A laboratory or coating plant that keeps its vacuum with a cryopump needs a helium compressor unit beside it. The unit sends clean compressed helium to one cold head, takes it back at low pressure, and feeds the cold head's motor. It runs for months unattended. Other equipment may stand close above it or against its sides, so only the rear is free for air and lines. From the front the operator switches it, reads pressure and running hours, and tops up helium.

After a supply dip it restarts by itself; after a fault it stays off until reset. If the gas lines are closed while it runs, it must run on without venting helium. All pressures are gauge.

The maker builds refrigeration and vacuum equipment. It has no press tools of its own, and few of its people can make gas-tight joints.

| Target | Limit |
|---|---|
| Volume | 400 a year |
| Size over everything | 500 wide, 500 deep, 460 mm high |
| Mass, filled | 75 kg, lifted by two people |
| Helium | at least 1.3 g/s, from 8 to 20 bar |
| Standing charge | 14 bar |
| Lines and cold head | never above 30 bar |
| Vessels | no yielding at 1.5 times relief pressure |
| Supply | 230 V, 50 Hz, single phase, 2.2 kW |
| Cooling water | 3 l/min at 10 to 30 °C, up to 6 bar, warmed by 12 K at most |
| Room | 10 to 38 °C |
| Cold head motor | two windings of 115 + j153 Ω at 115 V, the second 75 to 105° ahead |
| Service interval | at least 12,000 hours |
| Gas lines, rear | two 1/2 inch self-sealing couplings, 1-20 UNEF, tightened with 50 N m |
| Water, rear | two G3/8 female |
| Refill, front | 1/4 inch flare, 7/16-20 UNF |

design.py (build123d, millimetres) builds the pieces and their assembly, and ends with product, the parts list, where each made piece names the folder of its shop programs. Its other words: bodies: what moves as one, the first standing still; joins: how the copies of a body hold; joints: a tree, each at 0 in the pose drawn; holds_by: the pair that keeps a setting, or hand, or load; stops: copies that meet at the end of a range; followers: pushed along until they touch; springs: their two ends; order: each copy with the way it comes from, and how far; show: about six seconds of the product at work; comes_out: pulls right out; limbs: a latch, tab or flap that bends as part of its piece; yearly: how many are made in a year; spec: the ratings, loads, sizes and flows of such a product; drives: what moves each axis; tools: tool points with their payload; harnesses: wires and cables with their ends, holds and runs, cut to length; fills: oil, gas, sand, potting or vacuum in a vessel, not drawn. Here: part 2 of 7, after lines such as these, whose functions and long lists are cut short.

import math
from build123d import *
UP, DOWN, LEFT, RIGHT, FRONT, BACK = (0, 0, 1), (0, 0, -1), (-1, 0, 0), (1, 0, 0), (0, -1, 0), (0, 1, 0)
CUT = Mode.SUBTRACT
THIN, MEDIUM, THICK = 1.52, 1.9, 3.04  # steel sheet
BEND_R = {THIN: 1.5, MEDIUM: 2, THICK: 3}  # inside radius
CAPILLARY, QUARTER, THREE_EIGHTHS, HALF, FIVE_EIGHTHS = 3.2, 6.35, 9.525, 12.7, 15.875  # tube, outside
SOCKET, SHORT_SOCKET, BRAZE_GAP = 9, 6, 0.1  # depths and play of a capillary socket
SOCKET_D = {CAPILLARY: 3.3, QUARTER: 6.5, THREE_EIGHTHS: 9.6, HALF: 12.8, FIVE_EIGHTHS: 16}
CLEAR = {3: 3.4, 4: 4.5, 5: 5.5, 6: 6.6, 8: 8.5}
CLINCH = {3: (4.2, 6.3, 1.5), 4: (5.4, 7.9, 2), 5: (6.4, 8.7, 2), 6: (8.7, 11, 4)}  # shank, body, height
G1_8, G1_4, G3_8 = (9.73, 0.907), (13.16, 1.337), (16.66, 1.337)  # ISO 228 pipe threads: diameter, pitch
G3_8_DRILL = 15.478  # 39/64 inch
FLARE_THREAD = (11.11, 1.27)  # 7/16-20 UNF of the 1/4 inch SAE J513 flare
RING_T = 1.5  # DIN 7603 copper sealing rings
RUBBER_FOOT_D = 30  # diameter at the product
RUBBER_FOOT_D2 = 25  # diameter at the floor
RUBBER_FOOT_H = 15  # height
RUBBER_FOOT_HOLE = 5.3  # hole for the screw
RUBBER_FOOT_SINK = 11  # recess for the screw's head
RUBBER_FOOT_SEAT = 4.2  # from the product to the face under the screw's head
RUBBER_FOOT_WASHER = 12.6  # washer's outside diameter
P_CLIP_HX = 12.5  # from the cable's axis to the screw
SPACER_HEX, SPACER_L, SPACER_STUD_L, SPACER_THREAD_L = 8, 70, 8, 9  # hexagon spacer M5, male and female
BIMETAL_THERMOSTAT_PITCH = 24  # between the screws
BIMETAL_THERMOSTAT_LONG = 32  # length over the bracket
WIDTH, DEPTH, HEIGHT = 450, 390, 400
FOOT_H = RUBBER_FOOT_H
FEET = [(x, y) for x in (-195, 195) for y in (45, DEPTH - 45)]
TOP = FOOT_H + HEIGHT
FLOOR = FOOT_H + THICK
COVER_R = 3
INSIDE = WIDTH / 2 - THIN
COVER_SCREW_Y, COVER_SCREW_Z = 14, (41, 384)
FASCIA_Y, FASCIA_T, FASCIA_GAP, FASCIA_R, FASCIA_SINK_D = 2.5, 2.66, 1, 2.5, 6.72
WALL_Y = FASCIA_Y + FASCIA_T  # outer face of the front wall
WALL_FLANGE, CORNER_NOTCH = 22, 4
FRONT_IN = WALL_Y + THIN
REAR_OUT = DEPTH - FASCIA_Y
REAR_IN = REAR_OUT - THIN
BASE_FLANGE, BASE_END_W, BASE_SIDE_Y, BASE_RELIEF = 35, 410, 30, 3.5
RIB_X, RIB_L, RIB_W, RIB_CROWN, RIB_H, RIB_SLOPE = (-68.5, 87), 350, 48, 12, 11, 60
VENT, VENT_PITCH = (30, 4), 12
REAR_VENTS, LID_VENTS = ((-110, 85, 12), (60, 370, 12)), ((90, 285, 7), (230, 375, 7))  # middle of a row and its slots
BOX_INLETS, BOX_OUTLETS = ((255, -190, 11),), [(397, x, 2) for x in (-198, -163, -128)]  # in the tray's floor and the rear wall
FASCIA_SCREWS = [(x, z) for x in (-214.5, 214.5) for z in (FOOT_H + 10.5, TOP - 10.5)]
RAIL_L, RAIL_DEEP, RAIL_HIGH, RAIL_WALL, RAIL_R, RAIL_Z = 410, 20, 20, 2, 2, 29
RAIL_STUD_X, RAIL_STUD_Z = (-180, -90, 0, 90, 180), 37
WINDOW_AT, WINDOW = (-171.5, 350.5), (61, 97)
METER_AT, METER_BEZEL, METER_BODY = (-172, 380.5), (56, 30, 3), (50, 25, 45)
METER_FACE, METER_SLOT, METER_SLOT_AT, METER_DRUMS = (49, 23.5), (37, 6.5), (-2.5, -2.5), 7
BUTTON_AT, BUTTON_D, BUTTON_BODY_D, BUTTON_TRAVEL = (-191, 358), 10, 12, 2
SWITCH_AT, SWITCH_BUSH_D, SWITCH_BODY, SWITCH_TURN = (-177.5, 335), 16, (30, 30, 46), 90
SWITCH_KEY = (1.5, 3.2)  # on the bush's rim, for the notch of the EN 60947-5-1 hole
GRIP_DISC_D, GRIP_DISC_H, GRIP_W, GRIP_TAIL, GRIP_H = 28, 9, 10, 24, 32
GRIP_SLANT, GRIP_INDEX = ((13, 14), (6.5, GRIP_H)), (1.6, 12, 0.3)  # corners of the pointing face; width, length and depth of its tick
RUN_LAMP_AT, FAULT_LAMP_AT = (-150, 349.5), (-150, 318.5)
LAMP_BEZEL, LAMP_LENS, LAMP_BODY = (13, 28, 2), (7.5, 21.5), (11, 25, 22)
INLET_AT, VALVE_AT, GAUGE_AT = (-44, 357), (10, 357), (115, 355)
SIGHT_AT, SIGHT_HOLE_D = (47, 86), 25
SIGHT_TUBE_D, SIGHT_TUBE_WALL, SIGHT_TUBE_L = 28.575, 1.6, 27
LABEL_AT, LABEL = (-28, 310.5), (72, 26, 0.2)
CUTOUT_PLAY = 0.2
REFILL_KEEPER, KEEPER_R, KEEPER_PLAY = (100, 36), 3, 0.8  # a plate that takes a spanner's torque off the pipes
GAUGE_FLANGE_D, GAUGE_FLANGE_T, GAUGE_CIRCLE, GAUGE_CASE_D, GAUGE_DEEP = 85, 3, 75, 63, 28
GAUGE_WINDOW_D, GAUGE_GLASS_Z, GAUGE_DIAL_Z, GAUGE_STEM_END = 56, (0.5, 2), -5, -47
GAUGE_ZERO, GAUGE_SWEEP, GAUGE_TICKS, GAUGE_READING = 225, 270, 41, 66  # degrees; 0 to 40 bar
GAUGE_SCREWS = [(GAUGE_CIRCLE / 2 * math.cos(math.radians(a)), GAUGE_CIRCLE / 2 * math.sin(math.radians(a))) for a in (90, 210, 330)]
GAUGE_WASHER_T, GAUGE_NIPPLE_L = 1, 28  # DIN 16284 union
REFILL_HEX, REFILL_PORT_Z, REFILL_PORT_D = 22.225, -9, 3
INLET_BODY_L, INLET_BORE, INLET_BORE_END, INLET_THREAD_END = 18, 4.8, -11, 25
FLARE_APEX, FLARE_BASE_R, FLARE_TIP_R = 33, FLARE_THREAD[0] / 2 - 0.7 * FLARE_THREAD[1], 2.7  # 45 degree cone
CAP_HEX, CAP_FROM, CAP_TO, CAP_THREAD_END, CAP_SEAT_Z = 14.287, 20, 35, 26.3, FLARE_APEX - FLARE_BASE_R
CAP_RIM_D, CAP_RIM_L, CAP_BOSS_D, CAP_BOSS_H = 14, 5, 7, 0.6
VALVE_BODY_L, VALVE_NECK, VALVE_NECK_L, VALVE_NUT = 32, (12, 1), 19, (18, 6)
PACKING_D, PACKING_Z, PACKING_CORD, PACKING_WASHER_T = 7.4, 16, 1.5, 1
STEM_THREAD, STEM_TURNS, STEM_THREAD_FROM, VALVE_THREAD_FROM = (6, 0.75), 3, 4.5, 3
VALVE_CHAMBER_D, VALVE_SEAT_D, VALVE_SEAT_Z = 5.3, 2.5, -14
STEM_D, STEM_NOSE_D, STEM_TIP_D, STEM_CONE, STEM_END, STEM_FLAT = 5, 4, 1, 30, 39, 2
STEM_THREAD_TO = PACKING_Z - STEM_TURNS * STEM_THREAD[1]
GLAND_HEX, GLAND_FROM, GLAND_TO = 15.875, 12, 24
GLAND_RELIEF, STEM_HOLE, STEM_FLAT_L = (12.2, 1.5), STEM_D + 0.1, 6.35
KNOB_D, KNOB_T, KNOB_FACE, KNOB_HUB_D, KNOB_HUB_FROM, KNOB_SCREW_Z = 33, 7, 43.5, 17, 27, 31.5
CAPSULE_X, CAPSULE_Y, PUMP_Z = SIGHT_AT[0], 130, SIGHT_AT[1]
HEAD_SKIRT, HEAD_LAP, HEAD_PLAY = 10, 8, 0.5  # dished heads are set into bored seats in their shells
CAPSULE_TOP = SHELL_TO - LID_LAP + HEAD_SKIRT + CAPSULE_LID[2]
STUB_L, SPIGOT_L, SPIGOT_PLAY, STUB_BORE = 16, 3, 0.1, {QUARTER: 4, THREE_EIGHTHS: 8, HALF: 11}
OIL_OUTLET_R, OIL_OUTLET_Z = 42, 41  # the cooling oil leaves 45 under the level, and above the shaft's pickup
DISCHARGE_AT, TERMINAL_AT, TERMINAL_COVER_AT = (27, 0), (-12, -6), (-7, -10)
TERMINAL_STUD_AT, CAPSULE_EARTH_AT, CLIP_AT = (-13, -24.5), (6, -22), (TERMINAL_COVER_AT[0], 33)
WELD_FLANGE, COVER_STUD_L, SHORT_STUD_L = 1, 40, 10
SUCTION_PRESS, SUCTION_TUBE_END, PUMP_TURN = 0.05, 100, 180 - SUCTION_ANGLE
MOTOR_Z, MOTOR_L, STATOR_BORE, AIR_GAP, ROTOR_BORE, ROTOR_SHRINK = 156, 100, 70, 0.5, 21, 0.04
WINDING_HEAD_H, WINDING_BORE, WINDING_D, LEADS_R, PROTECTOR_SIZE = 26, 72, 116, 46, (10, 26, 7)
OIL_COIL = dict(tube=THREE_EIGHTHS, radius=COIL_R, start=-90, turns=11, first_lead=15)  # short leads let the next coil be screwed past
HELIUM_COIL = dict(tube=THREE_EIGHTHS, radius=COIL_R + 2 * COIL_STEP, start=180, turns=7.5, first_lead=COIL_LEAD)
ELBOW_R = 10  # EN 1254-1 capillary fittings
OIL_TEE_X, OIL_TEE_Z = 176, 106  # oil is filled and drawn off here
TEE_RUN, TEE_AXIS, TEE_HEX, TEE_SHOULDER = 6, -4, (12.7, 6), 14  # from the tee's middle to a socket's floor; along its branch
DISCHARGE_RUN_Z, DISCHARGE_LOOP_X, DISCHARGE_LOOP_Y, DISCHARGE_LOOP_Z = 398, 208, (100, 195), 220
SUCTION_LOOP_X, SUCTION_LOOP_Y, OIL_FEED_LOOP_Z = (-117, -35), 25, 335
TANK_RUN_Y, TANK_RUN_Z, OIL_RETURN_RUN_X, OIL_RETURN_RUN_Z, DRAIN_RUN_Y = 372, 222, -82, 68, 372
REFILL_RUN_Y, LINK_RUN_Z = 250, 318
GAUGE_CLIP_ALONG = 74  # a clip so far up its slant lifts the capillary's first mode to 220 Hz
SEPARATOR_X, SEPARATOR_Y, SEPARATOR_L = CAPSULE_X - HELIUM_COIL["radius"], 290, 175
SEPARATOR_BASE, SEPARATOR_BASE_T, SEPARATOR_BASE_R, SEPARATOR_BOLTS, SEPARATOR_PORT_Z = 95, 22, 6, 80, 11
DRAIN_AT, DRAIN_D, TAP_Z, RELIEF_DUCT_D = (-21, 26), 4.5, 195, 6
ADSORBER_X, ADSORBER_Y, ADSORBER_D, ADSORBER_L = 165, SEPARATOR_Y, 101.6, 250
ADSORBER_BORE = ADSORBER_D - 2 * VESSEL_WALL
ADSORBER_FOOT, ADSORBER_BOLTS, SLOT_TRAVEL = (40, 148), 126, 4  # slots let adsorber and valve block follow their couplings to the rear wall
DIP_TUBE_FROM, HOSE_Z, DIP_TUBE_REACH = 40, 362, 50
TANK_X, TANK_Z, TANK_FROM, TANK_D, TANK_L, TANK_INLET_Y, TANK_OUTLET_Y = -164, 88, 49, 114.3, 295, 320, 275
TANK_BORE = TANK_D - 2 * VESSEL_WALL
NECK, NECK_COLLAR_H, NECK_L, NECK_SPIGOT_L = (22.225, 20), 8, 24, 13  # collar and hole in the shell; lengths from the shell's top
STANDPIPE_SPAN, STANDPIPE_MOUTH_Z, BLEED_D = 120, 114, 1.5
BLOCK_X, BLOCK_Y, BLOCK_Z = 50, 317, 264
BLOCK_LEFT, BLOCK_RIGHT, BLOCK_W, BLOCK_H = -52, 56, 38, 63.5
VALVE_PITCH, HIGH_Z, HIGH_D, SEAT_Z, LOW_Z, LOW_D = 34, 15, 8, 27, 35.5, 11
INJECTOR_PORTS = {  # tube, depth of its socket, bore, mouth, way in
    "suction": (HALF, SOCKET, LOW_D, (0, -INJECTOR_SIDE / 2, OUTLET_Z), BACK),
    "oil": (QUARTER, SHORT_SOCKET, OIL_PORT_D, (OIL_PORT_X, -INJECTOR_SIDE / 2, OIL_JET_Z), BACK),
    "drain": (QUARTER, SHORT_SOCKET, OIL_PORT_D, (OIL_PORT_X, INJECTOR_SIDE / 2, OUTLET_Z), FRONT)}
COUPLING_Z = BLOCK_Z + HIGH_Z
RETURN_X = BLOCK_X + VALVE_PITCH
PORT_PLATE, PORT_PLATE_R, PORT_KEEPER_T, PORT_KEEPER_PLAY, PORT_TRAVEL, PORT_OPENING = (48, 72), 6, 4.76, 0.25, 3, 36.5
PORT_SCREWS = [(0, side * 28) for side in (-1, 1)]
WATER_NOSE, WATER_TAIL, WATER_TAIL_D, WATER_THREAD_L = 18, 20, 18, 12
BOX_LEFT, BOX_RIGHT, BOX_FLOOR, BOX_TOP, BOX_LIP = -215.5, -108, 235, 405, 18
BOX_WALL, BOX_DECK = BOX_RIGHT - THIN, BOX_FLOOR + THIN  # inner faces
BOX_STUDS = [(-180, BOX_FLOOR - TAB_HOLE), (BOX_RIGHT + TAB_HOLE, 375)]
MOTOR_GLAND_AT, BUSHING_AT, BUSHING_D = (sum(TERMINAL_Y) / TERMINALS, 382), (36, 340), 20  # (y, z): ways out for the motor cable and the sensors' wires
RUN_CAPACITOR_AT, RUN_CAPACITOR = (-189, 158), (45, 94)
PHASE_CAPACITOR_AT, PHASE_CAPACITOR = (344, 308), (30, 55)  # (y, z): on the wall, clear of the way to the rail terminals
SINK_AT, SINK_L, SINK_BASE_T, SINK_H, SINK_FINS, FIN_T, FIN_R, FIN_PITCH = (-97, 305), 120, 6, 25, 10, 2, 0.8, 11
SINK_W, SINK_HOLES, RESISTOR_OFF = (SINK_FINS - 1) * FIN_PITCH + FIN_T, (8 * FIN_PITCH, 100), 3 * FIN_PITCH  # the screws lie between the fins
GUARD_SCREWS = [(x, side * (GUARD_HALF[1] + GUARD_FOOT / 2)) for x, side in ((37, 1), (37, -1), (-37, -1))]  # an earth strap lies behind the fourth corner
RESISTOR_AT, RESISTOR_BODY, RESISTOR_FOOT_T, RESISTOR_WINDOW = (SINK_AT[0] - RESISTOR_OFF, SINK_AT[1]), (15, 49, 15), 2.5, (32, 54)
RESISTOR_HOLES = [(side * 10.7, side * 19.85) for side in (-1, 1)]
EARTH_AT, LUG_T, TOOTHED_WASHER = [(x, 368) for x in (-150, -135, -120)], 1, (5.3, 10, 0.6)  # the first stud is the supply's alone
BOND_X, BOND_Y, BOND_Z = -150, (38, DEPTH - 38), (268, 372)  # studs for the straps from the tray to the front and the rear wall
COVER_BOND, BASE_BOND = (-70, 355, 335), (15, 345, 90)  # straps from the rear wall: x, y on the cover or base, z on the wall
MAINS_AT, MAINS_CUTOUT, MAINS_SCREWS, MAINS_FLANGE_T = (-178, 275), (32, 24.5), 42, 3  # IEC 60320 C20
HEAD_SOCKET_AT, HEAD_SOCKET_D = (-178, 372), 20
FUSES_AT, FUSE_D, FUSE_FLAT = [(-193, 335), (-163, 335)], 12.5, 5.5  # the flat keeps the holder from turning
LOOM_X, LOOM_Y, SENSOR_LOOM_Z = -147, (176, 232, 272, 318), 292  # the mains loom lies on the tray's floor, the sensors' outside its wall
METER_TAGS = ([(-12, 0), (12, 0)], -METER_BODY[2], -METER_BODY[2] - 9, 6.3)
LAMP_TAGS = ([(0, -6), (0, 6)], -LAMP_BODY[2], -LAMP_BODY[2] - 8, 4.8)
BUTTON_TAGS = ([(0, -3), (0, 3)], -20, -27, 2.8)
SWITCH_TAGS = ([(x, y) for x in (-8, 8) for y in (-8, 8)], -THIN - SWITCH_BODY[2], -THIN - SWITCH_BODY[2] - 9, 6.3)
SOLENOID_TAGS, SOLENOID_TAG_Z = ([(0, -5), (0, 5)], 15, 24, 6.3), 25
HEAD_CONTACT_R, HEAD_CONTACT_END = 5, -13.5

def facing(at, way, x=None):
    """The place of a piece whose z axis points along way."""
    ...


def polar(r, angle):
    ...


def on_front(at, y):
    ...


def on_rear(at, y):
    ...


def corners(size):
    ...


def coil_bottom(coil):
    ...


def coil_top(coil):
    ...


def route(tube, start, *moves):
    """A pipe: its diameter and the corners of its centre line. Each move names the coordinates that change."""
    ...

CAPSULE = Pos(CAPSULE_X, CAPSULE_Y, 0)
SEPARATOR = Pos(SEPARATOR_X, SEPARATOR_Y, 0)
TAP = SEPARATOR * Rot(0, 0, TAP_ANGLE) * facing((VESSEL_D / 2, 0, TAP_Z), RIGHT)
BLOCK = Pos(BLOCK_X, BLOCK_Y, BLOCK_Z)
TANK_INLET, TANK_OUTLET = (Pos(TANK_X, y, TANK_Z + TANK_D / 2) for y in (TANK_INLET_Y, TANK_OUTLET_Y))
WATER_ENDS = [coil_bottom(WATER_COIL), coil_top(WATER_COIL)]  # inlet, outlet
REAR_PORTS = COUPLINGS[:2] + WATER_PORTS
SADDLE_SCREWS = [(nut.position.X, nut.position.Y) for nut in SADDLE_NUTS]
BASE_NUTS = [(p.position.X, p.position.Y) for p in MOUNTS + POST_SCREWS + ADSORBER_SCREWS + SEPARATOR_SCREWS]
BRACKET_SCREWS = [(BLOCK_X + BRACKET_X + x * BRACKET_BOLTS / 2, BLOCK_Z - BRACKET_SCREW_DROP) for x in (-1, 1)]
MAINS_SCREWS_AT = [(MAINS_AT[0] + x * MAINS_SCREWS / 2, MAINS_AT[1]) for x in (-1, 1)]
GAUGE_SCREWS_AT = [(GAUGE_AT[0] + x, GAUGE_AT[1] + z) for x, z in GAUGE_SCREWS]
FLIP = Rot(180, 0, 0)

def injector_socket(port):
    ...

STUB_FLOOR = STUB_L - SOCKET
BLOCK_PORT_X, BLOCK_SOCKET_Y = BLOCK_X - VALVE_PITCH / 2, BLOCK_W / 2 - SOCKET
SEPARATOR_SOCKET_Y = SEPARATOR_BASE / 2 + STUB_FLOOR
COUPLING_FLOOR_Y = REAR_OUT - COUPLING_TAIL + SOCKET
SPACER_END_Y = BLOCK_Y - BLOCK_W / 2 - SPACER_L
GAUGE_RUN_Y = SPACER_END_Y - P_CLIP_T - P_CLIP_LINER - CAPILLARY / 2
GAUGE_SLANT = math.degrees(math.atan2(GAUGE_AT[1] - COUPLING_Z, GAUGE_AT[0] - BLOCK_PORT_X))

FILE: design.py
PIPE_CLIP = on_front((BLOCK_PORT_X, COUPLING_Z), SPACER_END_Y) * Rot(0, 0, GAUGE_SLANT - 90) * Pos(0, GAUGE_CLIP_ALONG)
SPACER = PIPE_CLIP * Pos(P_CLIP_HX, 0, -SPACER_L)
SPACER_HOLE = tuple(SPACER.position - BLOCK.position)
LINK_Z = VALVE_AT[1] - REFILL_HEX / 2 + SHORT_SOCKET
SUCTION_END, OIL_END, DRAIN_END = map(injector_socket, INJECTOR_PORTS)
TAP_ELBOW = Vector(BLOCK_PORT_X, BLOCK_Y, TAP_Z)
TAP_PIPE_L, TAP_RISER_L = (TAP_ELBOW - TAP.position).length - STUB_FLOOR - ELBOW_R, BLOCK_Z + SOCKET - TAP_Z - ELBOW_R
DISCHARGE_PIPE = route(THREE_EIGHTHS, (CAPSULE_X + DISCHARGE_AT[0], CAPSULE_Y, CAPSULE_TOP + STUB_FLOOR), dict(z=DISCHARGE_RUN_Z),
                       dict(x=DISCHARGE_LOOP_X, y=DISCHARGE_LOOP_Y[0]), dict(z=DISCHARGE_LOOP_Z), dict(y=DISCHARGE_LOOP_Y[1]), dict(z=DISCHARGE_RUN_Z),
                       dict(x=coil_top(HELIUM_COIL).X, y=coil_top(HELIUM_COIL).Y), dict(z=coil_top(HELIUM_COIL).Z + ELBOW_R))
COOLED_GAS_PIPE = route(THREE_EIGHTHS, coil_bottom(HELIUM_COIL) - (0, 0, ELBOW_R), dict(z=FLOOR + SEPARATOR_PORT_Z), dict(y=SEPARATOR_Y - SEPARATOR_SOCKET_Y))
RETURN_PIPE = route(HALF, (RETURN_X, BLOCK_Y + BLOCK_SOCKET_Y, COUPLING_Z), dict(y=COUPLING_FLOOR_Y))
TANK_PIPE = route(HALF, (BLOCK_PORT_X, BLOCK_Y + BLOCK_SOCKET_Y, BLOCK_Z + LOW_Z), dict(y=TANK_RUN_Y),
                  dict(z=TANK_RUN_Z), dict(x=TANK_X, y=TANK_INLET_Y), dict(z=TANK_INLET.position.Z + STUB_FLOOR))
STANDPIPE = route(HALF, TANK_OUTLET.position + (0, 0, SOCKET - NECK_SPIGOT_L), dict(z=TANK_Z - (TANK_BORE - HALF) / 2),
                  dict(y=TANK_OUTLET_Y - STANDPIPE_SPAN), dict(z=STANDPIPE_MOUTH_Z))
BLEED_AT = (STANDPIPE[1][1] + STANDPIPE[1][2]) / 2 - STANDPIPE[1][0]
SUCTION_PIPE = route(HALF, (CAPSULE_X - SUCTION_TUBE_END + SOCKET, CAPSULE_Y, PUMP_Z), dict(x=SUCTION_LOOP_X[0]), dict(x=SUCTION_LOOP_X[1], y=SUCTION_LOOP_Y),
                     dict(z=SUCTION_END.Z), dict(x=SUCTION_END.X), dict(y=SUCTION_END.Y))
OIL_TUBE = route(THREE_EIGHTHS, (CAPSULE_X + OIL_OUTLET_R, CAPSULE_Y, OIL_OUTLET_Z), dict(x=OIL_TEE_X), dict(z=OIL_TEE_Z - TEE_RUN))
OIL_FEED_PIPE = route(THREE_EIGHTHS, (OIL_TEE_X, CAPSULE_Y, OIL_TEE_Z + TEE_RUN), dict(z=OIL_FEED_LOOP_Z),
                      dict(y=coil_top(OIL_COIL).Y), dict(x=coil_top(OIL_COIL).X), dict(z=coil_top(OIL_COIL).Z + ELBOW_R))
OIL_RETURN_PIPE = route(QUARTER, coil_bottom(OIL_COIL) - (0, 0, ELBOW_R), dict(z=OIL_RETURN_RUN_Z), dict(x=OIL_RETURN_RUN_X),
                        dict(z=OIL_END.Z), dict(x=OIL_END.X), dict(y=OIL_END.Y))
DRAIN_PIPE = route(QUARTER, (SEPARATOR_X + DRAIN_AT[0], SEPARATOR_Y + SEPARATOR_SOCKET_Y, FLOOR + SEPARATOR_PORT_Z), dict(y=DRAIN_RUN_Y),
                   dict(z=DRAIN_END.Z), dict(x=DRAIN_END.X), dict(y=DRAIN_END.Y))
REFILL_PIPE = route(QUARTER, (BLOCK_PORT_X, BLOCK_Y - BLOCK_SOCKET_Y, BLOCK_Z + LOW_Z), dict(y=REFILL_RUN_Y),
                    dict(x=VALVE_AT[0], z=VALVE_AT[1]), dict(y=FRONT_IN + VALVE_BODY_L - SOCKET))
REFILL_LINK = route(QUARTER, (INLET_AT[0], FRONT_IN - REFILL_PORT_Z, LINK_Z), dict(z=LINK_RUN_Z), dict(x=VALVE_AT[0]), dict(z=LINK_Z))
GAUGE_PIPE = route(CAPILLARY, (BLOCK_PORT_X, BLOCK_Y - BLOCK_SOCKET_Y, COUPLING_Z), dict(y=GAUGE_RUN_Y), dict(x=GAUGE_AT[0], z=GAUGE_AT[1]),
                   dict(y=FASCIA_Y - GAUGE_STEM_END + GAUGE_WASHER_T + GAUGE_NIPPLE_L - SOCKET))
WATER_PIPE = route(HALF, WATER_ENDS[0] + (0, ELBOW_R, 0), dict(y=REAR_OUT - WATER_TAIL + SOCKET))
DIP_TUBE = route(HALF, (ADSORBER_X, ADSORBER_Y, DIP_TUBE_FROM), dict(z=HOSE_Z), dict(x=ADSORBER_X - DIP_TUBE_REACH))
SUPPLY_TUBE = route(HALF, (ADSORBER_X, ADSORBER_Y + ADSORBER_BORE / 2, COUPLING_Z), dict(y=COUPLING_FLOOR_Y))

# Thermostats sit on pads that are brazed to the gas pipe before and after the cooler
SENSOR_PAD, SENSOR_SCREWS, SENSOR_THREAD_L, SENSOR_EAR_T = (BIMETAL_THERMOSTAT_LONG, 19.05, 15), BIMETAL_THERMOSTAT_PITCH, 6.5, 0.7
COOL_SENSOR_WAY = (*polar(1, 45), 0)  # into the free room between capsule and separator
SENSOR_PADS = [facing((coil_top(HELIUM_COIL).X, coil_top(HELIUM_COIL).Y, 315), FRONT, UP),
               facing((coil_bottom(HELIUM_COIL).X, coil_bottom(HELIUM_COIL).Y, 92), COOL_SENSOR_WAY, UP)]
THERMOSTATS = [pad * Pos(0, 0, SENSOR_PAD[2]) for pad in SENSOR_PADS]


def on_box_wall(at, off=0.0):
    return facing((BOX_WALL - off, *at), LEFT)


def laid(pipe):
    return Pos(pipe[1][0])


METER, BUTTON, SWITCH = (on_front(at, WALL_Y) for at in (METER_AT, BUTTON_AT, SWITCH_AT))
LAMPS = [on_front(at, WALL_Y) for at in (RUN_LAMP_AT, FAULT_LAMP_AT)]
TERMINAL, CAPSULE_EARTH = CAPSULE * Pos(*TERMINAL_AT, CAPSULE_TOP) * Rot(0, 0, -90), CAPSULE * Pos(*CAPSULE_EARTH_AT, CAPSULE_TOP)
CLIP = CAPSULE * Pos(*CLIP_AT, CAPSULE_TOP + WELD_FLANGE)
PROTECTOR = CAPSULE * Pos(-LEADS_R, 0, MOTOR_Z + MOTOR_L + WINDING_HEAD_H)
SOLENOID = BLOCK * Pos(-VALVE_PITCH, 0, BLOCK_H + RING_T) * Rot(0, 0, 90)
SOLENOID_OUTLET = facing((0, 0, SOLENOID_TAG_Z), BACK, UP)
HEAD_CONTACTS = [polar(HEAD_CONTACT_R, a) for a in (45, 135, 225, 315)]
PRESSURE_SWITCH = BLOCK * facing((VALVE_PITCH / 2, -BLOCK_W / 2 - RING_T, LOW_Z), FRONT)
SAFETY_VALVES = [BLOCK * facing((BLOCK_LEFT - RING_T, 0, HIGH_Z), LEFT),  # behind the filter element, and ahead of it
                 SEPARATOR * facing((SEPARATOR_BASE / 2 + RING_T, 0, FLOOR + SEPARATOR_PORT_Z), RIGHT)]
RESISTOR = on_front(RESISTOR_AT, REAR_OUT)
SINK_SCREWS_AT = [(SINK_AT[0] + x, SINK_AT[1] + z) for x, z in corners(SINK_HOLES)]
GUARD_SCREWS_AT = [(SINK_AT[0] + x, SINK_AT[1] + z) for x, z in GUARD_SCREWS]
SINK_THREADS = {4: corners(SINK_HOLES), 3: [(RESISTOR_OFF - x, y) for x, y in RESISTOR_HOLES]}  # seen from the fins
CAPACITORS = [Pos(*RUN_CAPACITOR_AT, BOX_DECK), on_box_wall(PHASE_CAPACITOR_AT)]
GLAND = on_box_wall(MOTOR_GLAND_AT, -THIN) * FLIP
COVER_EARTH, BASE_EARTH = Pos(*COVER_BOND[:2], TOP - THIN) * FLIP, Pos(*BASE_BOND[:2], FLOOR)
EARTHS = [*(Pos(*at, BOX_DECK) for at in EARTH_AT), *(on_box_wall(at) for at in zip(BOND_Y, BOND_Z)),
          facing((BOND_X, FRONT_IN, BOND_Z[0]), BACK), facing((BOND_X, REAR_IN, BOND_Z[1]), FRONT),
          *(facing((x, REAR_IN, z), FRONT) for x, _, z in (COVER_BOND, BASE_BOND)), BASE_EARTH]
FLOOR_TIES = [Pos(LOOM_X, y, BOX_DECK) * Rot(0, 0, 90) for y in LOOM_Y]  # a bundle runs along its mount's x axis
CONTROL_TIES = [on_box_wall(at) for at in ((192, 380), (262, 388))]
OUTER_TIES = [on_box_wall((y, SENSOR_LOOM_Z), -THIN) * FLIP for y in (75, 195, 285)] + [on_box_wall((224, BOX_FLOOR + 15), -THIN) * FLIP * Rot(0, 0, 90)]
FRONT_TIES = [on_front((x, SENSOR_LOOM_Z), FRONT_IN) * FLIP for x in (-50, 40, 130)]
TIE_MOUNTS = FLOOR_TIES + CONTROL_TIES + OUTER_TIES + FRONT_TIES


# ================================================================ Features
def rod(d, start, way, length, mode=Mode.ADD):
    with Locations(Plane(start, z_dir=way)):
        Cylinder(d / 2, length, align=(Align.CENTER, Align.CENTER, Align.MIN), mode=mode)


def bore(d, start, way, depth):
    rod(d, start, way, depth, CUT)


def drill(d, start, way, depth):
    """A blind hole that ends in the drill's point."""
    bore(d, start, way, depth)
    with Locations(Plane(start, z_dir=way).offset(depth)):
        Cone(d / 2, 0, 0.3 * d, align=(Align.CENTER, Align.CENTER, Align.MIN), mode=CUT)


def core_d(thread):
    """The stock drill for a tapped hole."""
    return G3_8_DRILL if thread == G3_8 else round(thread[0] - thread[1], 1)


def tap(thread, start, way, depth):
    bore(thread[0], start, way, depth)
    drill(core_d(thread), start, way, depth + 2 * thread[1])


def socket(tube, start, way, depth=SOCKET):
    bore(SOCKET_D[tube], start, way, depth)


def disc(d, z0, z1, at=(0, 0), mode=Mode.ADD):
    rod(d, (*at, z0), UP, z1 - z0, mode)


def holes(d, places, z0, z1):
    with Locations([(*at, (z0 + z1) / 2) for at in places]):
        Cylinder(d / 2, z1 - z0, mode=CUT)


def slab(size, z0, z1, at=(0, 0), r=0.0, mode=Mode.ADD):
    with BuildSketch(Plane.XY.offset(z0), mode=Mode.PRIVATE) as outline:
        with Locations(at):
            RectangleRounded(size[0], size[1], r) if r else Rectangle(size[0], size[1])
    extrude(outline.sketch, z1 - z0, mode=mode)


def outline_on(plane, points):
    with BuildSketch(plane, mode=Mode.PRIVATE) as outline:
        with BuildLine():
            Polyline(*points, close=True)
        make_face()
    return outline.sketch


def turn(profile, mode=Mode.ADD):
    """Revolves a closed profile of (radius, z) about the z axis."""
    revolve(outline_on(Plane.XZ, profile), Axis.Z, mode=mode)


def hexagon(flats, z0, z1):
    """A hexagon whose corners are turned off at 30 degrees."""
    r, drop = flats / 2, min(flats / 10 * math.tan(math.radians(30)), (z1 - z0) / 3)
    with BuildPart(mode=Mode.PRIVATE) as prism:
        with BuildSketch(Plane.XY.offset(z0)):
            RegularPolygon(r, 6, major_radius=False)
        extrude(amount=z1 - z0)
        turn([(0, z0), (0.98 * r, z0), (1.18 * r, z0 + drop), (1.18 * r, z1 - drop), (0.98 * r, z1), (0, z1)], Mode.INTERSECT)
    add(prism.part)


def key_socket(flats, z0, z1):
    with BuildSketch(Plane.XY.offset(z0), mode=Mode.PRIVATE) as outline:
        RegularPolygon(flats / 2, 6, major_radius=False)
    extrude(outline.sketch, z1 - z0, mode=CUT)


def male_thread(thread, shoulder, tip):
    """A plain thread with its relief at the shoulder and a chamfer at the tip."""
    r, pitch, way = thread[0] / 2, thread[1], math.copysign(1, tip - shoulder)
    root, relief = r - 0.7 * pitch, shoulder + way * 1.5 * pitch
    turn([(0, shoulder), (root, shoulder), (root, relief), (r, relief), (r, tip - way * 0.7 * pitch), (root, tip), (0, tip)])


def fold(plane, line, t, start, end, r=None):
    """Folded sheet: line is the middle of its section on the plane; it runs from start to end along the plane's normal."""
    middle = (r or BEND_R[t]) + t / 2
    with BuildSketch(plane.offset(start), mode=Mode.PRIVATE) as section:
        with BuildLine(mode=Mode.PRIVATE) as path:
            FilletPolyline(*line, radius=middle)
        for edge in path.edges():
            sides = [[round(edge @ k + (edge % k).cross(Vector(UP)) * side, 6) for k in (0, 0.5, 1)] for side in (t / 2, -t / 2)]
            with BuildLine():
                for a, b, c in sides:
                    Line(a, c) if edge.geom_type == GeomType.LINE else ThreePointArc(a, b, c)
                Line(sides[0][0], sides[1][0])
                Line(sides[0][2], sides[1][2])
            make_face()
    extrude(section.sketch, end - start, dir=plane.z_dir)


def vents(plane, rows, pitch=VENT_PITCH):
    """Slots through a thin sheet that has one face on the plane; the rows run along its x axis."""
    with BuildSketch(plane, mode=Mode.PRIVATE) as slots:
        for x, y, count in rows:
            with Locations((x, y)), GridLocations(pitch, 0, count, 1):
                SlotOverall(*VENT, rotation=90)
    extrude(slots.sketch, THIN, both=True, mode=CUT)


def ring(inside, outside, length):
    with BuildPart() as piece:
        with BuildSketch():
            Circle(outside / 2)
            Circle(inside / 2, mode=CUT)
        extrude(amount=length)
    return piece.part


def dished_head(head):
    """Flat crown on z = 0, knuckle and skirt rising."""
    d, t, knuckle = head
    with BuildSketch(Plane.XZ, mode=Mode.PRIVATE) as section:
        with BuildLine():
            outside = FilletPolyline((0, 0), (d / 2, 0), (d / 2, knuckle + HEAD_SKIRT), radius=knuckle)
            inside = FilletPolyline((0, t), (d / 2 - t, t), (d / 2 - t, knuckle + HEAD_SKIRT), radius=knuckle - t)
            Line(outside @ 0, inside @ 0)
            Line(outside @ 1, inside @ 1)
        make_face()
    revolve(section.sketch, Axis.Z)


def head_seats(head, length, *ends):
    """Bored into the lower (-1) or upper (1) end of a shell; the head's rim stands on the shoulder."""
    for end in ends:
        bore(head[0] + HEAD_PLAY, (0, 0, length if end > 0 else 0), (0, 0, -end), HEAD_LAP)


def slots(d, places, z0, z1, travel=SLOT_TRAVEL, angle=90):
    """Slots for screws of that size, at an angle from the x axis."""
    with BuildSketch(Plane.XY.offset(z0), mode=Mode.PRIVATE) as outline, Locations(places):
        SlotCenterToCenter(travel, CLEAR[d], rotation=angle)
    extrude(outline.sketch, z1 - z0, mode=CUT)


def weld_boss(stub, length):
    """Collar on the vessel's face at z = 0, spigot in its wall."""
    disc(stub[0], 0, length)
    disc(stub[1] - SPIGOT_PLAY, -SPIGOT_L, 0)


def tags(places, root, tip, wide=6.3):
    """Push-on tags, IEC 61210."""
    with Locations([(*at, (root + tip) / 2) for at in places]):
        Box(wide, 0.8, abs(tip - root))


def barbs(half, wide):
    """Two snap barbs that catch behind the front wall, on the faces at y = +-half."""
    for side in (-1, 1):
        section = outline_on(Plane.YZ, [(side * (half - 1), -THIN), (side * (half + 0.6), -THIN), (side * half, -THIN - 5), (side * (half - 1), -THIN - 5)])
        extrude(section, wide / 2, both=True)


# ================================================================ Cabinet
def make_base():
    side, front, rear = INSIDE - THICK / 2, FRONT_IN + THICK / 2, REAR_IN - THICK / 2
    with BuildPart() as base:
        fold(Plane.XZ, [(-side, BASE_FLANGE), (-side, THICK / 2), (side, THICK / 2), (side, BASE_FLANGE)], THICK, BASE_SIDE_Y - DEPTH, -BASE_SIDE_Y)
        fold(Plane.YZ, [(front, BASE_FLANGE), (front, THICK / 2), (rear, THICK / 2), (rear, BASE_FLANGE)], THICK, -BASE_END_W / 2, BASE_END_W / 2)
        slab((2 * (INSIDE - THICK - BEND_R[THICK]), REAR_IN - FRONT_IN - 2 * (THICK + BEND_R[THICK])), 0, THICK, (0, (front + rear) / 2))
        left, right = BASE_END_W / 2 + BASE_RELIEF, INSIDE - THIN - 1
        for x in (-1, 1):  # ears close the corners
            for near, far in ((FRONT_IN + 1, BASE_SIDE_Y - BASE_RELIEF), (DEPTH - BASE_SIDE_Y + BASE_RELIEF, REAR_IN - 1)):
                slab((right - left, far - near), 0, THICK, (x * (left + right) / 2, (near + far) / 2), r=1.5)
        holes(CLINCH[5][0], FEET, 0, THICK)
        holes(CLINCH[6][0], BASE_NUTS, 0, THICK)
        holes(CLEAR[6], SADDLE_SCREWS, 0, THICK)
        holes(5, [BASE_BOND[:2]], 0, THICK)
        for x in RAIL_STUD_X:
            bore(5, (x, 0, RAIL_STUD_Z - FOOT_H), BACK, DEPTH)
    return base.part


def make_base_rib():
    """A hat section under the capsule; its flanges lie on z = 0."""
    half = [(RIB_CROWN / 2, THIN / 2 - RIB_H), (RIB_CROWN / 2 + (RIB_H - THIN) / math.tan(math.radians(RIB_SLOPE)), -THIN / 2), (RIB_W / 2, -THIN / 2)]
    with BuildPart() as rib:
        fold(Plane.XZ, [(-x, z) for x, z in reversed(half)] + half, THIN, -RIB_L / 2, RIB_L / 2)
    return rib.part


def end_wall(screw_depth):
    """A wall with its outer face on z = 0 and y as the height; side and top flanges carry the cover."""
    side, top, bottom = INSIDE - THIN / 2, TOP - 1.5 * THIN, FOOT_H + FASCIA_GAP
    fold(Plane.XZ, [(-side, -WALL_FLANGE), (-side, -THIN / 2), (side, -THIN / 2), (side, -WALL_FLANGE)], THIN, CORNER_NOTCH + THIN - TOP, -bottom)
    fold(Plane.YZ, [(bottom, -THIN / 2), (top, -THIN / 2), (top, -WALL_FLANGE)], THIN, CORNER_NOTCH - INSIDE, INSIDE - CORNER_NOTCH)
    for z in COVER_SCREW_Z:
        bore(CLINCH[4][0], (-INSIDE, z, -screw_depth), RIGHT, 2 * INSIDE)
    holes(CLEAR[5], [(x, RAIL_STUD_Z) for x in RAIL_STUD_X], -THIN, 0)


def front_openings(t):
    """What passes through both fascia and front wall."""
    holes(GAUGE_CASE_D + 1, [GAUGE_AT], -t, 0)
    holes(FLARE_THREAD[0] + 0.4, [INLET_AT], -t, 0)
    holes(VALVE_NECK[0] + 0.4, [VALVE_AT], -t, 0)
    holes(SIGHT_HOLE_D, [SIGHT_AT], -t, 0)


def make_front_wall():
    with BuildPart() as wall:
        end_wall(COVER_SCREW_Y - WALL_Y)
        front_openings(THIN)
        holes(CLINCH[3][0], FASCIA_SCREWS + GAUGE_SCREWS_AT, -THIN, 0)
        holes(4, BOX_STUDS, -THIN, 0)
        holes(5, [(BOND_X, BOND_Z[0])], -THIN, 0)
        holes(SWITCH_BUSH_D + CUTOUT_PLAY, [SWITCH_AT], -THIN, 0)
        holes(BUTTON_BODY_D + CUTOUT_PLAY, [BUTTON_AT], -THIN, 0)
        for at, body in ((METER_AT, METER_BODY), (RUN_LAMP_AT, LAMP_BODY), (FAULT_LAMP_AT, LAMP_BODY), ((SWITCH_AT[0], SWITCH_AT[1] + SWITCH_BUSH_D / 2), SWITCH_KEY)):
            slab((body[0] + CUTOUT_PLAY, body[1] + CUTOUT_PLAY), -THIN, 0, at, mode=CUT)
    return wall.part


def make_sight_tube():
    """Leads the eye to the oil sight glass and keeps fingers from the hot pipes."""
    return ring(SIGHT_TUBE_D - 2 * SIGHT_TUBE_WALL, SIGHT_TUBE_D, SIGHT_TUBE_L)


def make_refill_keeper():
    """Welded inside the front wall, it holds the hexagons of inlet and valve against turning. They are brazed to their link in a jig of the same plate."""
    with BuildPart() as plate:
        slab(REFILL_KEEPER, 0, THICK, r=KEEPER_R)
        with BuildSketch(), GridLocations(VALVE_AT[0] - INLET_AT[0], 0, 2, 1):
            RegularPolygon((REFILL_HEX + KEEPER_PLAY) / 2, 6, major_radius=False)
        extrude(amount=THICK, mode=CUT)
    return plate.part


def fuse_section(play=0.0):
    with BuildSketch(mode=Mode.PRIVATE) as section:
        Circle((FUSE_D + play) / 2)
        split(bisect_by=Plane.YZ.offset(-FUSE_FLAT - play / 2))
    return section.sketch


def make_rear_wall():
    def from_behind(places):
        return [(-x, z) for x, z in places]

    with BuildPart() as wall:
        end_wall(COVER_SCREW_Y - FASCIA_Y)
        with BuildSketch(*(on_rear((0, 0), REAR_OUT).inverse() * port for port in REAR_PORTS)):
            Circle(PORT_OPENING / 2)
            with Locations(PORT_SCREWS):
                SlotCenterToCenter(PORT_TRAVEL, CLEAR[5], rotation=90)
        extrude(amount=-THIN, mode=CUT)
        holes(CLEAR[5], from_behind(BRACKET_SCREWS), -THIN, 0)
        holes(4, from_behind(BOX_STUDS), -THIN, 0)
        holes(5, from_behind([(BOND_X, BOND_Z[1]), COVER_BOND[::2], BASE_BOND[::2]]), -THIN, 0)
        holes(HEAD_SOCKET_D + CUTOUT_PLAY, from_behind([HEAD_SOCKET_AT]), -THIN, 0)
        for at in from_behind(FUSES_AT):
            extrude(Pos(at) * fuse_section(CUTOUT_PLAY), -THIN, mode=CUT)
        holes(CLINCH[3][0], from_behind(MAINS_SCREWS_AT), -THIN, 0)
        slab(MAINS_CUTOUT, -THIN, 0, from_behind([MAINS_AT])[0], r=2, mode=CUT)
        slab(RESISTOR_WINDOW, -THIN, 0, from_behind([RESISTOR_AT])[0], r=2, mode=CUT)
        holes(CLEAR[4], from_behind(SINK_SCREWS_AT), -THIN, 0)
        holes(CLINCH[4][0], from_behind(GUARD_SCREWS_AT), -THIN, 0)
        vents(Plane((0, 0, 0), x_dir=LEFT, z_dir=DOWN), REAR_VENTS)
        vents(Plane((0, 0, 0), x_dir=BACK, z_dir=UP), BOX_OUTLETS)
    return wall.part


def make_fascia():
    bottom, top = FOOT_H + FASCIA_GAP, TOP - THIN - FASCIA_GAP
    with BuildPart() as fascia:
        slab((2 * (INSIDE - FASCIA_GAP), top - bottom), -FASCIA_T, 0, (0, (top + bottom) / 2), r=FASCIA_R)
        slab(WINDOW, -FASCIA_T, 0, WINDOW_AT, r=FASCIA_R, mode=CUT)
        front_openings(FASCIA_T)
        holes(CLEAR[3], GAUGE_SCREWS_AT, -FASCIA_T, 0)
        holes(CLEAR[5], [(x, RAIL_STUD_Z) for x in RAIL_STUD_X], -FASCIA_T, 0)
        with Locations(FASCIA_SCREWS):
            CounterSinkHole(CLEAR[3] / 2, FASCIA_SINK_D / 2, counter_sink_angle=90)  # ISO 10642 M3
    return fascia.part


def make_cover():
    side, top = (WIDTH - THIN) / 2, HEIGHT - THIN / 2
    with BuildPart() as cover:
        fold(Plane.XZ, [(-side, 0), (-side, top), (side, top), (side, 0)], THIN, -DEPTH, 0, COVER_R)
        for y in (COVER_SCREW_Y, DEPTH - COVER_SCREW_Y):
            for z in COVER_SCREW_Z:
                bore(CLEAR[4], (-WIDTH / 2, y, z - FOOT_H), RIGHT, WIDTH)
    return cover.part

def make_handle_rail():
    """An extruded channel, open below; the leg at y = 0 lies on the panel."""
    with BuildPart() as rail:
        with BuildSketch(Plane.YZ) as section:
            Rectangle(RAIL_DEEP, RAIL_HIGH, align=(Align.MAX, Align.MIN))
            with Locations((-RAIL_WALL, 0)):
                Rectangle(RAIL_DEEP - 2 * RAIL_WALL, RAIL_HIGH - RAIL_WALL, align=(Align.MAX, Align.MIN), mode=CUT)
            fillet(section.vertices().group_by(Axis.Y)[-1].sort_by(Axis.X)[0], RAIL_R)
        extrude(amount=RAIL_L / 2, both=True)
        for x in RAIL_STUD_X:
            bore(CLEAR[5], (x, 0, RAIL_STUD_Z - RAIL_Z), FRONT, RAIL_WALL)
    return rail.part


def make_service_label():
    with BuildPart() as label:
        slab(LABEL, 0, LABEL[2], r=2)
    return label.part


def make_rubber_foot_foot():
    with BuildPart() as foot:
        with Locations((0, 0, -RUBBER_FOOT_H / 2)):
            Cone(RUBBER_FOOT_D2 / 2, RUBBER_FOOT_D / 2, RUBBER_FOOT_H)
        fillet(foot.edges().group_by(Axis.Z)[0], 0.08 * RUBBER_FOOT_H + 0.3)
        with Locations((0, 0, -RUBBER_FOOT_H / 2)):
            Cylinder(RUBBER_FOOT_HOLE / 2, RUBBER_FOOT_H, mode=Mode.SUBTRACT)
        with Locations((0, 0, -(RUBBER_FOOT_H + RUBBER_FOOT_SEAT) / 2)):
            Cylinder(RUBBER_FOOT_SINK / 2, RUBBER_FOOT_H - RUBBER_FOOT_SEAT, mode=Mode.SUBTRACT)
        with Locations((0, 0, 0.5 - RUBBER_FOOT_SEAT)):
            Cylinder(RUBBER_FOOT_WASHER / 2, 1, mode=Mode.SUBTRACT)  # the washer, moulded in
    return foot.part


def make_rubber_foot_washer():
    with BuildPart() as washer:
        with Locations((0, 0, 0.5 - RUBBER_FOOT_SEAT)):
            Cylinder(RUBBER_FOOT_WASHER / 2, 1)
            Cylinder(RUBBER_FOOT_HOLE / 2, 1, mode=Mode.SUBTRACT)
    return washer.part


# ================================================================ Controls
def make_meter_case():
    with BuildPart() as case:
        slab(METER_BEZEL, 0, METER_BEZEL[2], r=1)
        chamfer(case.edges().group_by(Axis.Z)[-1], 0.6)
        slab(METER_BODY, -METER_BODY[2], 0)
        slab(METER_FACE, 1.5, METER_BEZEL[2], mode=CUT)
        slab((METER_SLOT[0], 14), -13, 1.5, METER_SLOT_AT, mode=CUT)
        tags(*METER_TAGS)
    return case.part


def make_meter_face():
    with BuildPart() as face:
        slab(METER_FACE, 1.5, 2.3)
        slab(METER_SLOT, 1.5, 2.3, METER_SLOT_AT, mode=CUT)
    return face.part


def make_meter_drums():
    pitch, left = METER_SLOT[0] / METER_DRUMS, METER_SLOT_AT[0] - METER_SLOT[0] / 2
    with BuildPart() as drums:
        rod(3, (left, METER_SLOT_AT[1], -5.3), RIGHT, METER_SLOT[0])
        for k in range(METER_DRUMS):
            rod(13, (left + k * pitch + 0.4, METER_SLOT_AT[1], -5.3), RIGHT, pitch - 0.8)
    return drums.part


def make_meter_clamp():
    """A stirrup round the back of the case that bears on the wall at both ends."""
    with BuildPart() as clamp:
        slab((METER_BODY[0] + 6, 8), -METER_BODY[2] - 2, -THIN, (0, 7))
        slab((METER_BODY[0], 8), -METER_BODY[2], -THIN, (0, 7), mode=CUT)
    return clamp.part


def make_lamp_body():
    with BuildPart() as lamp:
        slab(LAMP_BEZEL, 0, LAMP_BEZEL[2], r=1)
        chamfer(lamp.edges().group_by(Axis.Z)[-1], 0.6)
        slab(LAMP_BODY, -LAMP_BODY[2], 0)
        slab((LAMP_BODY[0] - 2, LAMP_BODY[1] - 2), 2 - LAMP_BODY[2], -0.5, mode=CUT)
        slab(LAMP_LENS, -0.5, LAMP_BEZEL[2], mode=CUT)
        barbs(LAMP_BODY[1] / 2, 5)
        tags(*LAMP_TAGS)
    return lamp.part


def make_lamp_lens():
    with BuildPart() as lens:
        slab(LAMP_LENS, 0.5, LAMP_BEZEL[2] + 0.6)
        fillet(lens.edges().group_by(Axis.Z)[-1], 0.5)
    return lens.part


def make_button_body():
    with BuildPart() as body:
        disc(BUTTON_BODY_D + 1.5, 0, 1)
        disc(BUTTON_BODY_D, -20, 0)
        barbs(BUTTON_BODY_D / 2, 2)
        disc(BUTTON_D + 0.1, -4 - BUTTON_TRAVEL, 1, mode=CUT)
        disc(BUTTON_D + 0.9, -4 - BUTTON_TRAVEL, -3, mode=CUT)
        tags(*BUTTON_TAGS)
    return body.part


def make_button_cap():
    with BuildPart() as cap:
        disc(BUTTON_D, -4, 4.5)
        fillet(cap.edges().group_by(Axis.Z)[-1], 2.5)
        disc(BUTTON_D + 0.8, -4, -3)
    return cap.part


def make_switch_body():
    back = -THIN - SWITCH_BODY[2]
    with BuildPart() as body:
        slab(SWITCH_BODY, back, -THIN, r=4)
        disc(SWITCH_BUSH_D, -THIN, 3.5)
        slab(SWITCH_KEY, -THIN, -CUTOUT_PLAY, (0, SWITCH_BUSH_D / 2))
        disc(6.05, -14, 3.5, mode=CUT)
        tags(*SWITCH_TAGS)
    return body.part


def make_switch_knob():
    r = GRIP_DISC_D / 2
    with BuildPart() as knob:
        extrude(outline_on(Plane.YZ, [(r - 1, 5), *GRIP_SLANT, (1 - GRIP_TAIL, GRIP_H), (-GRIP_TAIL, GRIP_DISC_H + 2), (1 - r, 5)]), GRIP_W / 2, both=True)
        fillet(knob.edges(), 1.2)
        low, high = (Vector(0, *corner) for corner in GRIP_SLANT)
        with Locations(Plane((low + high) / 2, x_dir=RIGHT, z_dir=(high - low).cross(Vector(RIGHT)))):
            Box(*GRIP_INDEX, align=(Align.CENTER, Align.CENTER, Align.MAX), mode=CUT)
        turn([(0, 0.5), (r, 0.5), (r, GRIP_DISC_H - 1), (r - 1, GRIP_DISC_H), (r - 2, GRIP_DISC_H), (r - 3, GRIP_DISC_H + 2), (0, GRIP_DISC_H + 3)])
        disc(23, 0.5, 3.5, mode=CUT)  # room for the panel nut
        disc(6, -14, 3.5)
        disc(4.4, GRIP_H - 2, GRIP_H, mode=CUT)
        disc(2.5, GRIP_H - 12, GRIP_H, mode=CUT)
    return knob.part


def make_knob_screw():
    with BuildPart() as screw:
        disc(4.2, GRIP_H - 2, GRIP_H - 0.2)
        disc(2.5, GRIP_H - 11, GRIP_H - 2)
        slab((0.7, 4.2), GRIP_H - 1, GRIP_H, mode=CUT)
    return screw.part


def make_gauge_case():
    flange, case, window = GAUGE_FLANGE_D / 2, GAUGE_CASE_D / 2, GAUGE_WINDOW_D / 2
    with BuildPart() as gauge:
        with BuildSketch(Plane.XZ):
            with BuildLine():
                bead = ThreePointArc((case, GAUGE_FLANGE_T), ((case + window) / 2, GAUGE_FLANGE_T + 1.5), (window, GAUGE_FLANGE_T))
                Polyline(bead @ 1, (window, GAUGE_DIAL_Z), (case - 1, GAUGE_DIAL_Z), (case - 1, 1 - GAUGE_DEEP), (5, 1 - GAUGE_DEEP), (5, -GAUGE_DEEP),
                         (case, -GAUGE_DEEP), (case, 0), (flange, 0), (flange, GAUGE_FLANGE_T), bead @ 0)
            make_face()
        revolve(axis=Axis.Z)
        disc(GAUGE_CASE_D - 2, *GAUGE_GLASS_Z, mode=CUT)
        fillet(gauge.edges().filter_by(GeomType.CIRCLE).group_by(SortBy.RADIUS)[-1].sort_by(Axis.Z)[-1], 1.2)
        with Locations([(*at, GAUGE_FLANGE_T) for at in GAUGE_SCREWS]):
            CounterSinkHole(CLEAR[3] / 2, 2.8, depth=GAUGE_FLANGE_T, counter_sink_angle=90)
    return gauge.part


def make_gauge_window():
    with BuildPart() as window:
        disc(GAUGE_CASE_D - 2, *GAUGE_GLASS_Z)
    return window.part


def make_gauge_dial():
    with BuildPart() as dial:
        disc(GAUGE_CASE_D - 2, GAUGE_DIAL_Z - 0.8, GAUGE_DIAL_Z)
        with BuildSketch(Plane.XY.offset(GAUGE_DIAL_Z)):
            for k in range(GAUGE_TICKS):
                with PolarLocations(GAUGE_WINDOW_D / 2 - 1.5, 1, GAUGE_ZERO - k * GAUGE_SWEEP / (GAUGE_TICKS - 1)):
                    Rectangle(*((2.5, 0.4) if k % 5 else (5, 0.8)), align=(Align.MAX, Align.CENTER))
        extrude(amount=-0.3, mode=CUT)
        disc(1.55, GAUGE_DIAL_Z - 0.8, GAUGE_DIAL_Z, mode=CUT)
        disc(1.2, GAUGE_DIAL_Z, GAUGE_DIAL_Z + 2, polar(20, GAUGE_ZERO + 3.2))  # zero pin
    return dial.part


def make_gauge_stem():
    """Socket with the curved tube and the movement's plate."""
    with BuildPart() as stem:
        disc(G1_4[0], GAUGE_STEM_END, -GAUGE_DEEP - 8)
        slab((14, 14), -GAUGE_DEEP - 8, -GAUGE_DEEP)
        disc(10, -GAUGE_DEEP, GAUGE_DIAL_Z - 0.8)
        slab((8, 26), -20, -10, (0, -13))
        with BuildSketch(Plane.YZ):
            with Locations((-23, -15)):
                SlotOverall(9, 2.5, rotation=90)
        revolve(axis=Axis.Z, revolution_arc=250)
        disc(3, GAUGE_STEM_END, -15, mode=CUT)
        disc(1.55, -9, GAUGE_DIAL_Z, mode=CUT)
    return stem.part


def make_gauge_pointer():
    with BuildPart() as pointer:
        with BuildSketch(Plane.XY.offset(GAUGE_DIAL_Z + 1)):
            Polygon((24, 0.3), (0, 1.1), (-5, 1.1), (-10, 2.8), (-10, -2.8), (-5, -1.1), (0, -1.1), (24, -0.3), align=None)
            Circle(3)
        extrude(amount=0.5)
        disc(1.5, -9, GAUGE_DIAL_Z + 1)
    return pointer.part


def make_gauge_nipple():
    with BuildPart() as nipple:
        disc(11, -4, 0)
        disc(6.5, -GAUGE_NIPPLE_L, -4)
        disc(2, -GAUGE_NIPPLE_L, 0, mode=CUT)
        socket(CAPILLARY, (0, 0, -GAUGE_NIPPLE_L), UP)
    return nipple.part


def make_gauge_union_nut():
    with BuildPart() as nut:
        hexagon(17, -8, 10)
        disc(G1_4[0], -4, 10, mode=CUT)
        disc(6.7, -8, -4, mode=CUT)
    return nut.part


# ================================================================ Refill inlet and valve
def refill_side_port():
    socket(QUARTER, (0, -REFILL_HEX / 2, REFILL_PORT_Z), BACK, SHORT_SOCKET)
    bore(REFILL_PORT_D, (0, -REFILL_HEX / 2, REFILL_PORT_Z), BACK, REFILL_HEX / 2)


def flare(shoulder):
    """The male end of a 1/4 inch SAE J513 flare union."""
    male_thread(FLARE_THREAD, shoulder, INLET_THREAD_END)
    turn([(0, INLET_THREAD_END - 1), (FLARE_BASE_R, INLET_THREAD_END - 1), (FLARE_BASE_R, FLARE_APEX - FLARE_BASE_R),
          (FLARE_TIP_R, FLARE_APEX - FLARE_TIP_R), (0, FLARE_APEX - FLARE_TIP_R)])


def make_refill_inlet():
    with BuildPart() as inlet:
        hexagon(REFILL_HEX, -INLET_BODY_L, 0)
        flare(0)
        drill(INLET_BORE, (0, 0, FLARE_APEX), DOWN, FLARE_APEX - INLET_BORE_END)
        refill_side_port()
    return inlet.part


def make_refill_cap():
    with BuildPart() as cap:
        hexagon(CAP_HEX, CAP_FROM, CAP_TO - CAP_RIM_L)
        disc(CAP_RIM_D, CAP_TO - CAP_RIM_L, CAP_TO)
        fillet(cap.edges().group_by(Axis.Z)[-1], 0.8)
        disc(CAP_BOSS_D, CAP_TO, CAP_TO + CAP_BOSS_H)
        chamfer(cap.edges().group_by(Axis.Z)[-1], 0.3)
        disc(FLARE_THREAD[0], CAP_FROM, CAP_THREAD_END, mode=CUT)
        disc(core_d(FLARE_THREAD), CAP_FROM, CAP_SEAT_Z, mode=CUT)
        turn([(0, CAP_SEAT_Z), (FLARE_BASE_R, CAP_SEAT_Z), (0, FLARE_APEX)], CUT)
    return cap.part


def make_refill_valve_body():
    with BuildPart() as body:
        hexagon(REFILL_HEX, -VALVE_BODY_L, 0)
        male_thread(VALVE_NECK, 0, VALVE_NECK_L)
        disc(PACKING_D, PACKING_Z, VALVE_NECK_L, mode=CUT)
        disc(STEM_THREAD[0], VALVE_THREAD_FROM, PACKING_Z, mode=CUT)
        disc(VALVE_CHAMBER_D, VALVE_SEAT_Z, VALVE_THREAD_FROM, mode=CUT)
        disc(VALVE_SEAT_D, -VALVE_BODY_L, VALVE_SEAT_Z, mode=CUT)
        socket(QUARTER, (0, 0, -VALVE_BODY_L), UP)
        refill_side_port()
    return body.part


def make_refill_stem():
    def on_cone(d):
        return d / 2, VALVE_SEAT_Z + (d - VALVE_SEAT_D) / 2 / math.tan(math.radians(STEM_CONE))

    with BuildPart() as stem:
        turn([(0, on_cone(STEM_TIP_D)[1]), on_cone(STEM_TIP_D), on_cone(STEM_NOSE_D), (STEM_NOSE_D / 2, STEM_THREAD_FROM), (0, STEM_THREAD_FROM)])
        disc(STEM_THREAD[0], STEM_THREAD_FROM, STEM_THREAD_TO)
        disc(STEM_D, STEM_THREAD_TO, STEM_END)
        chamfer(stem.edges().group_by(Axis.Z)[-1], 0.6)
        slab((STEM_D, 2), KNOB_SCREW_Z - STEM_FLAT_L / 2, KNOB_SCREW_Z + STEM_FLAT_L / 2, (0, -STEM_FLAT - 1), mode=CUT)  # flat for the set screw
    return stem.part


def make_packing_washer():
    return ring(STEM_HOLE, PACKING_D - 0.1, PACKING_WASHER_T)


def make_gland_nut():
    with BuildPart() as nut:
        hexagon(GLAND_HEX, GLAND_FROM, GLAND_TO)
        disc(VALVE_NECK[0], GLAND_FROM, VALVE_NECK_L, mode=CUT)
        disc(GLAND_RELIEF[0], VALVE_NECK_L - GLAND_RELIEF[1], VALVE_NECK_L, mode=CUT)
        disc(STEM_HOLE, VALVE_NECK_L, GLAND_TO, mode=CUT)
    return nut.part
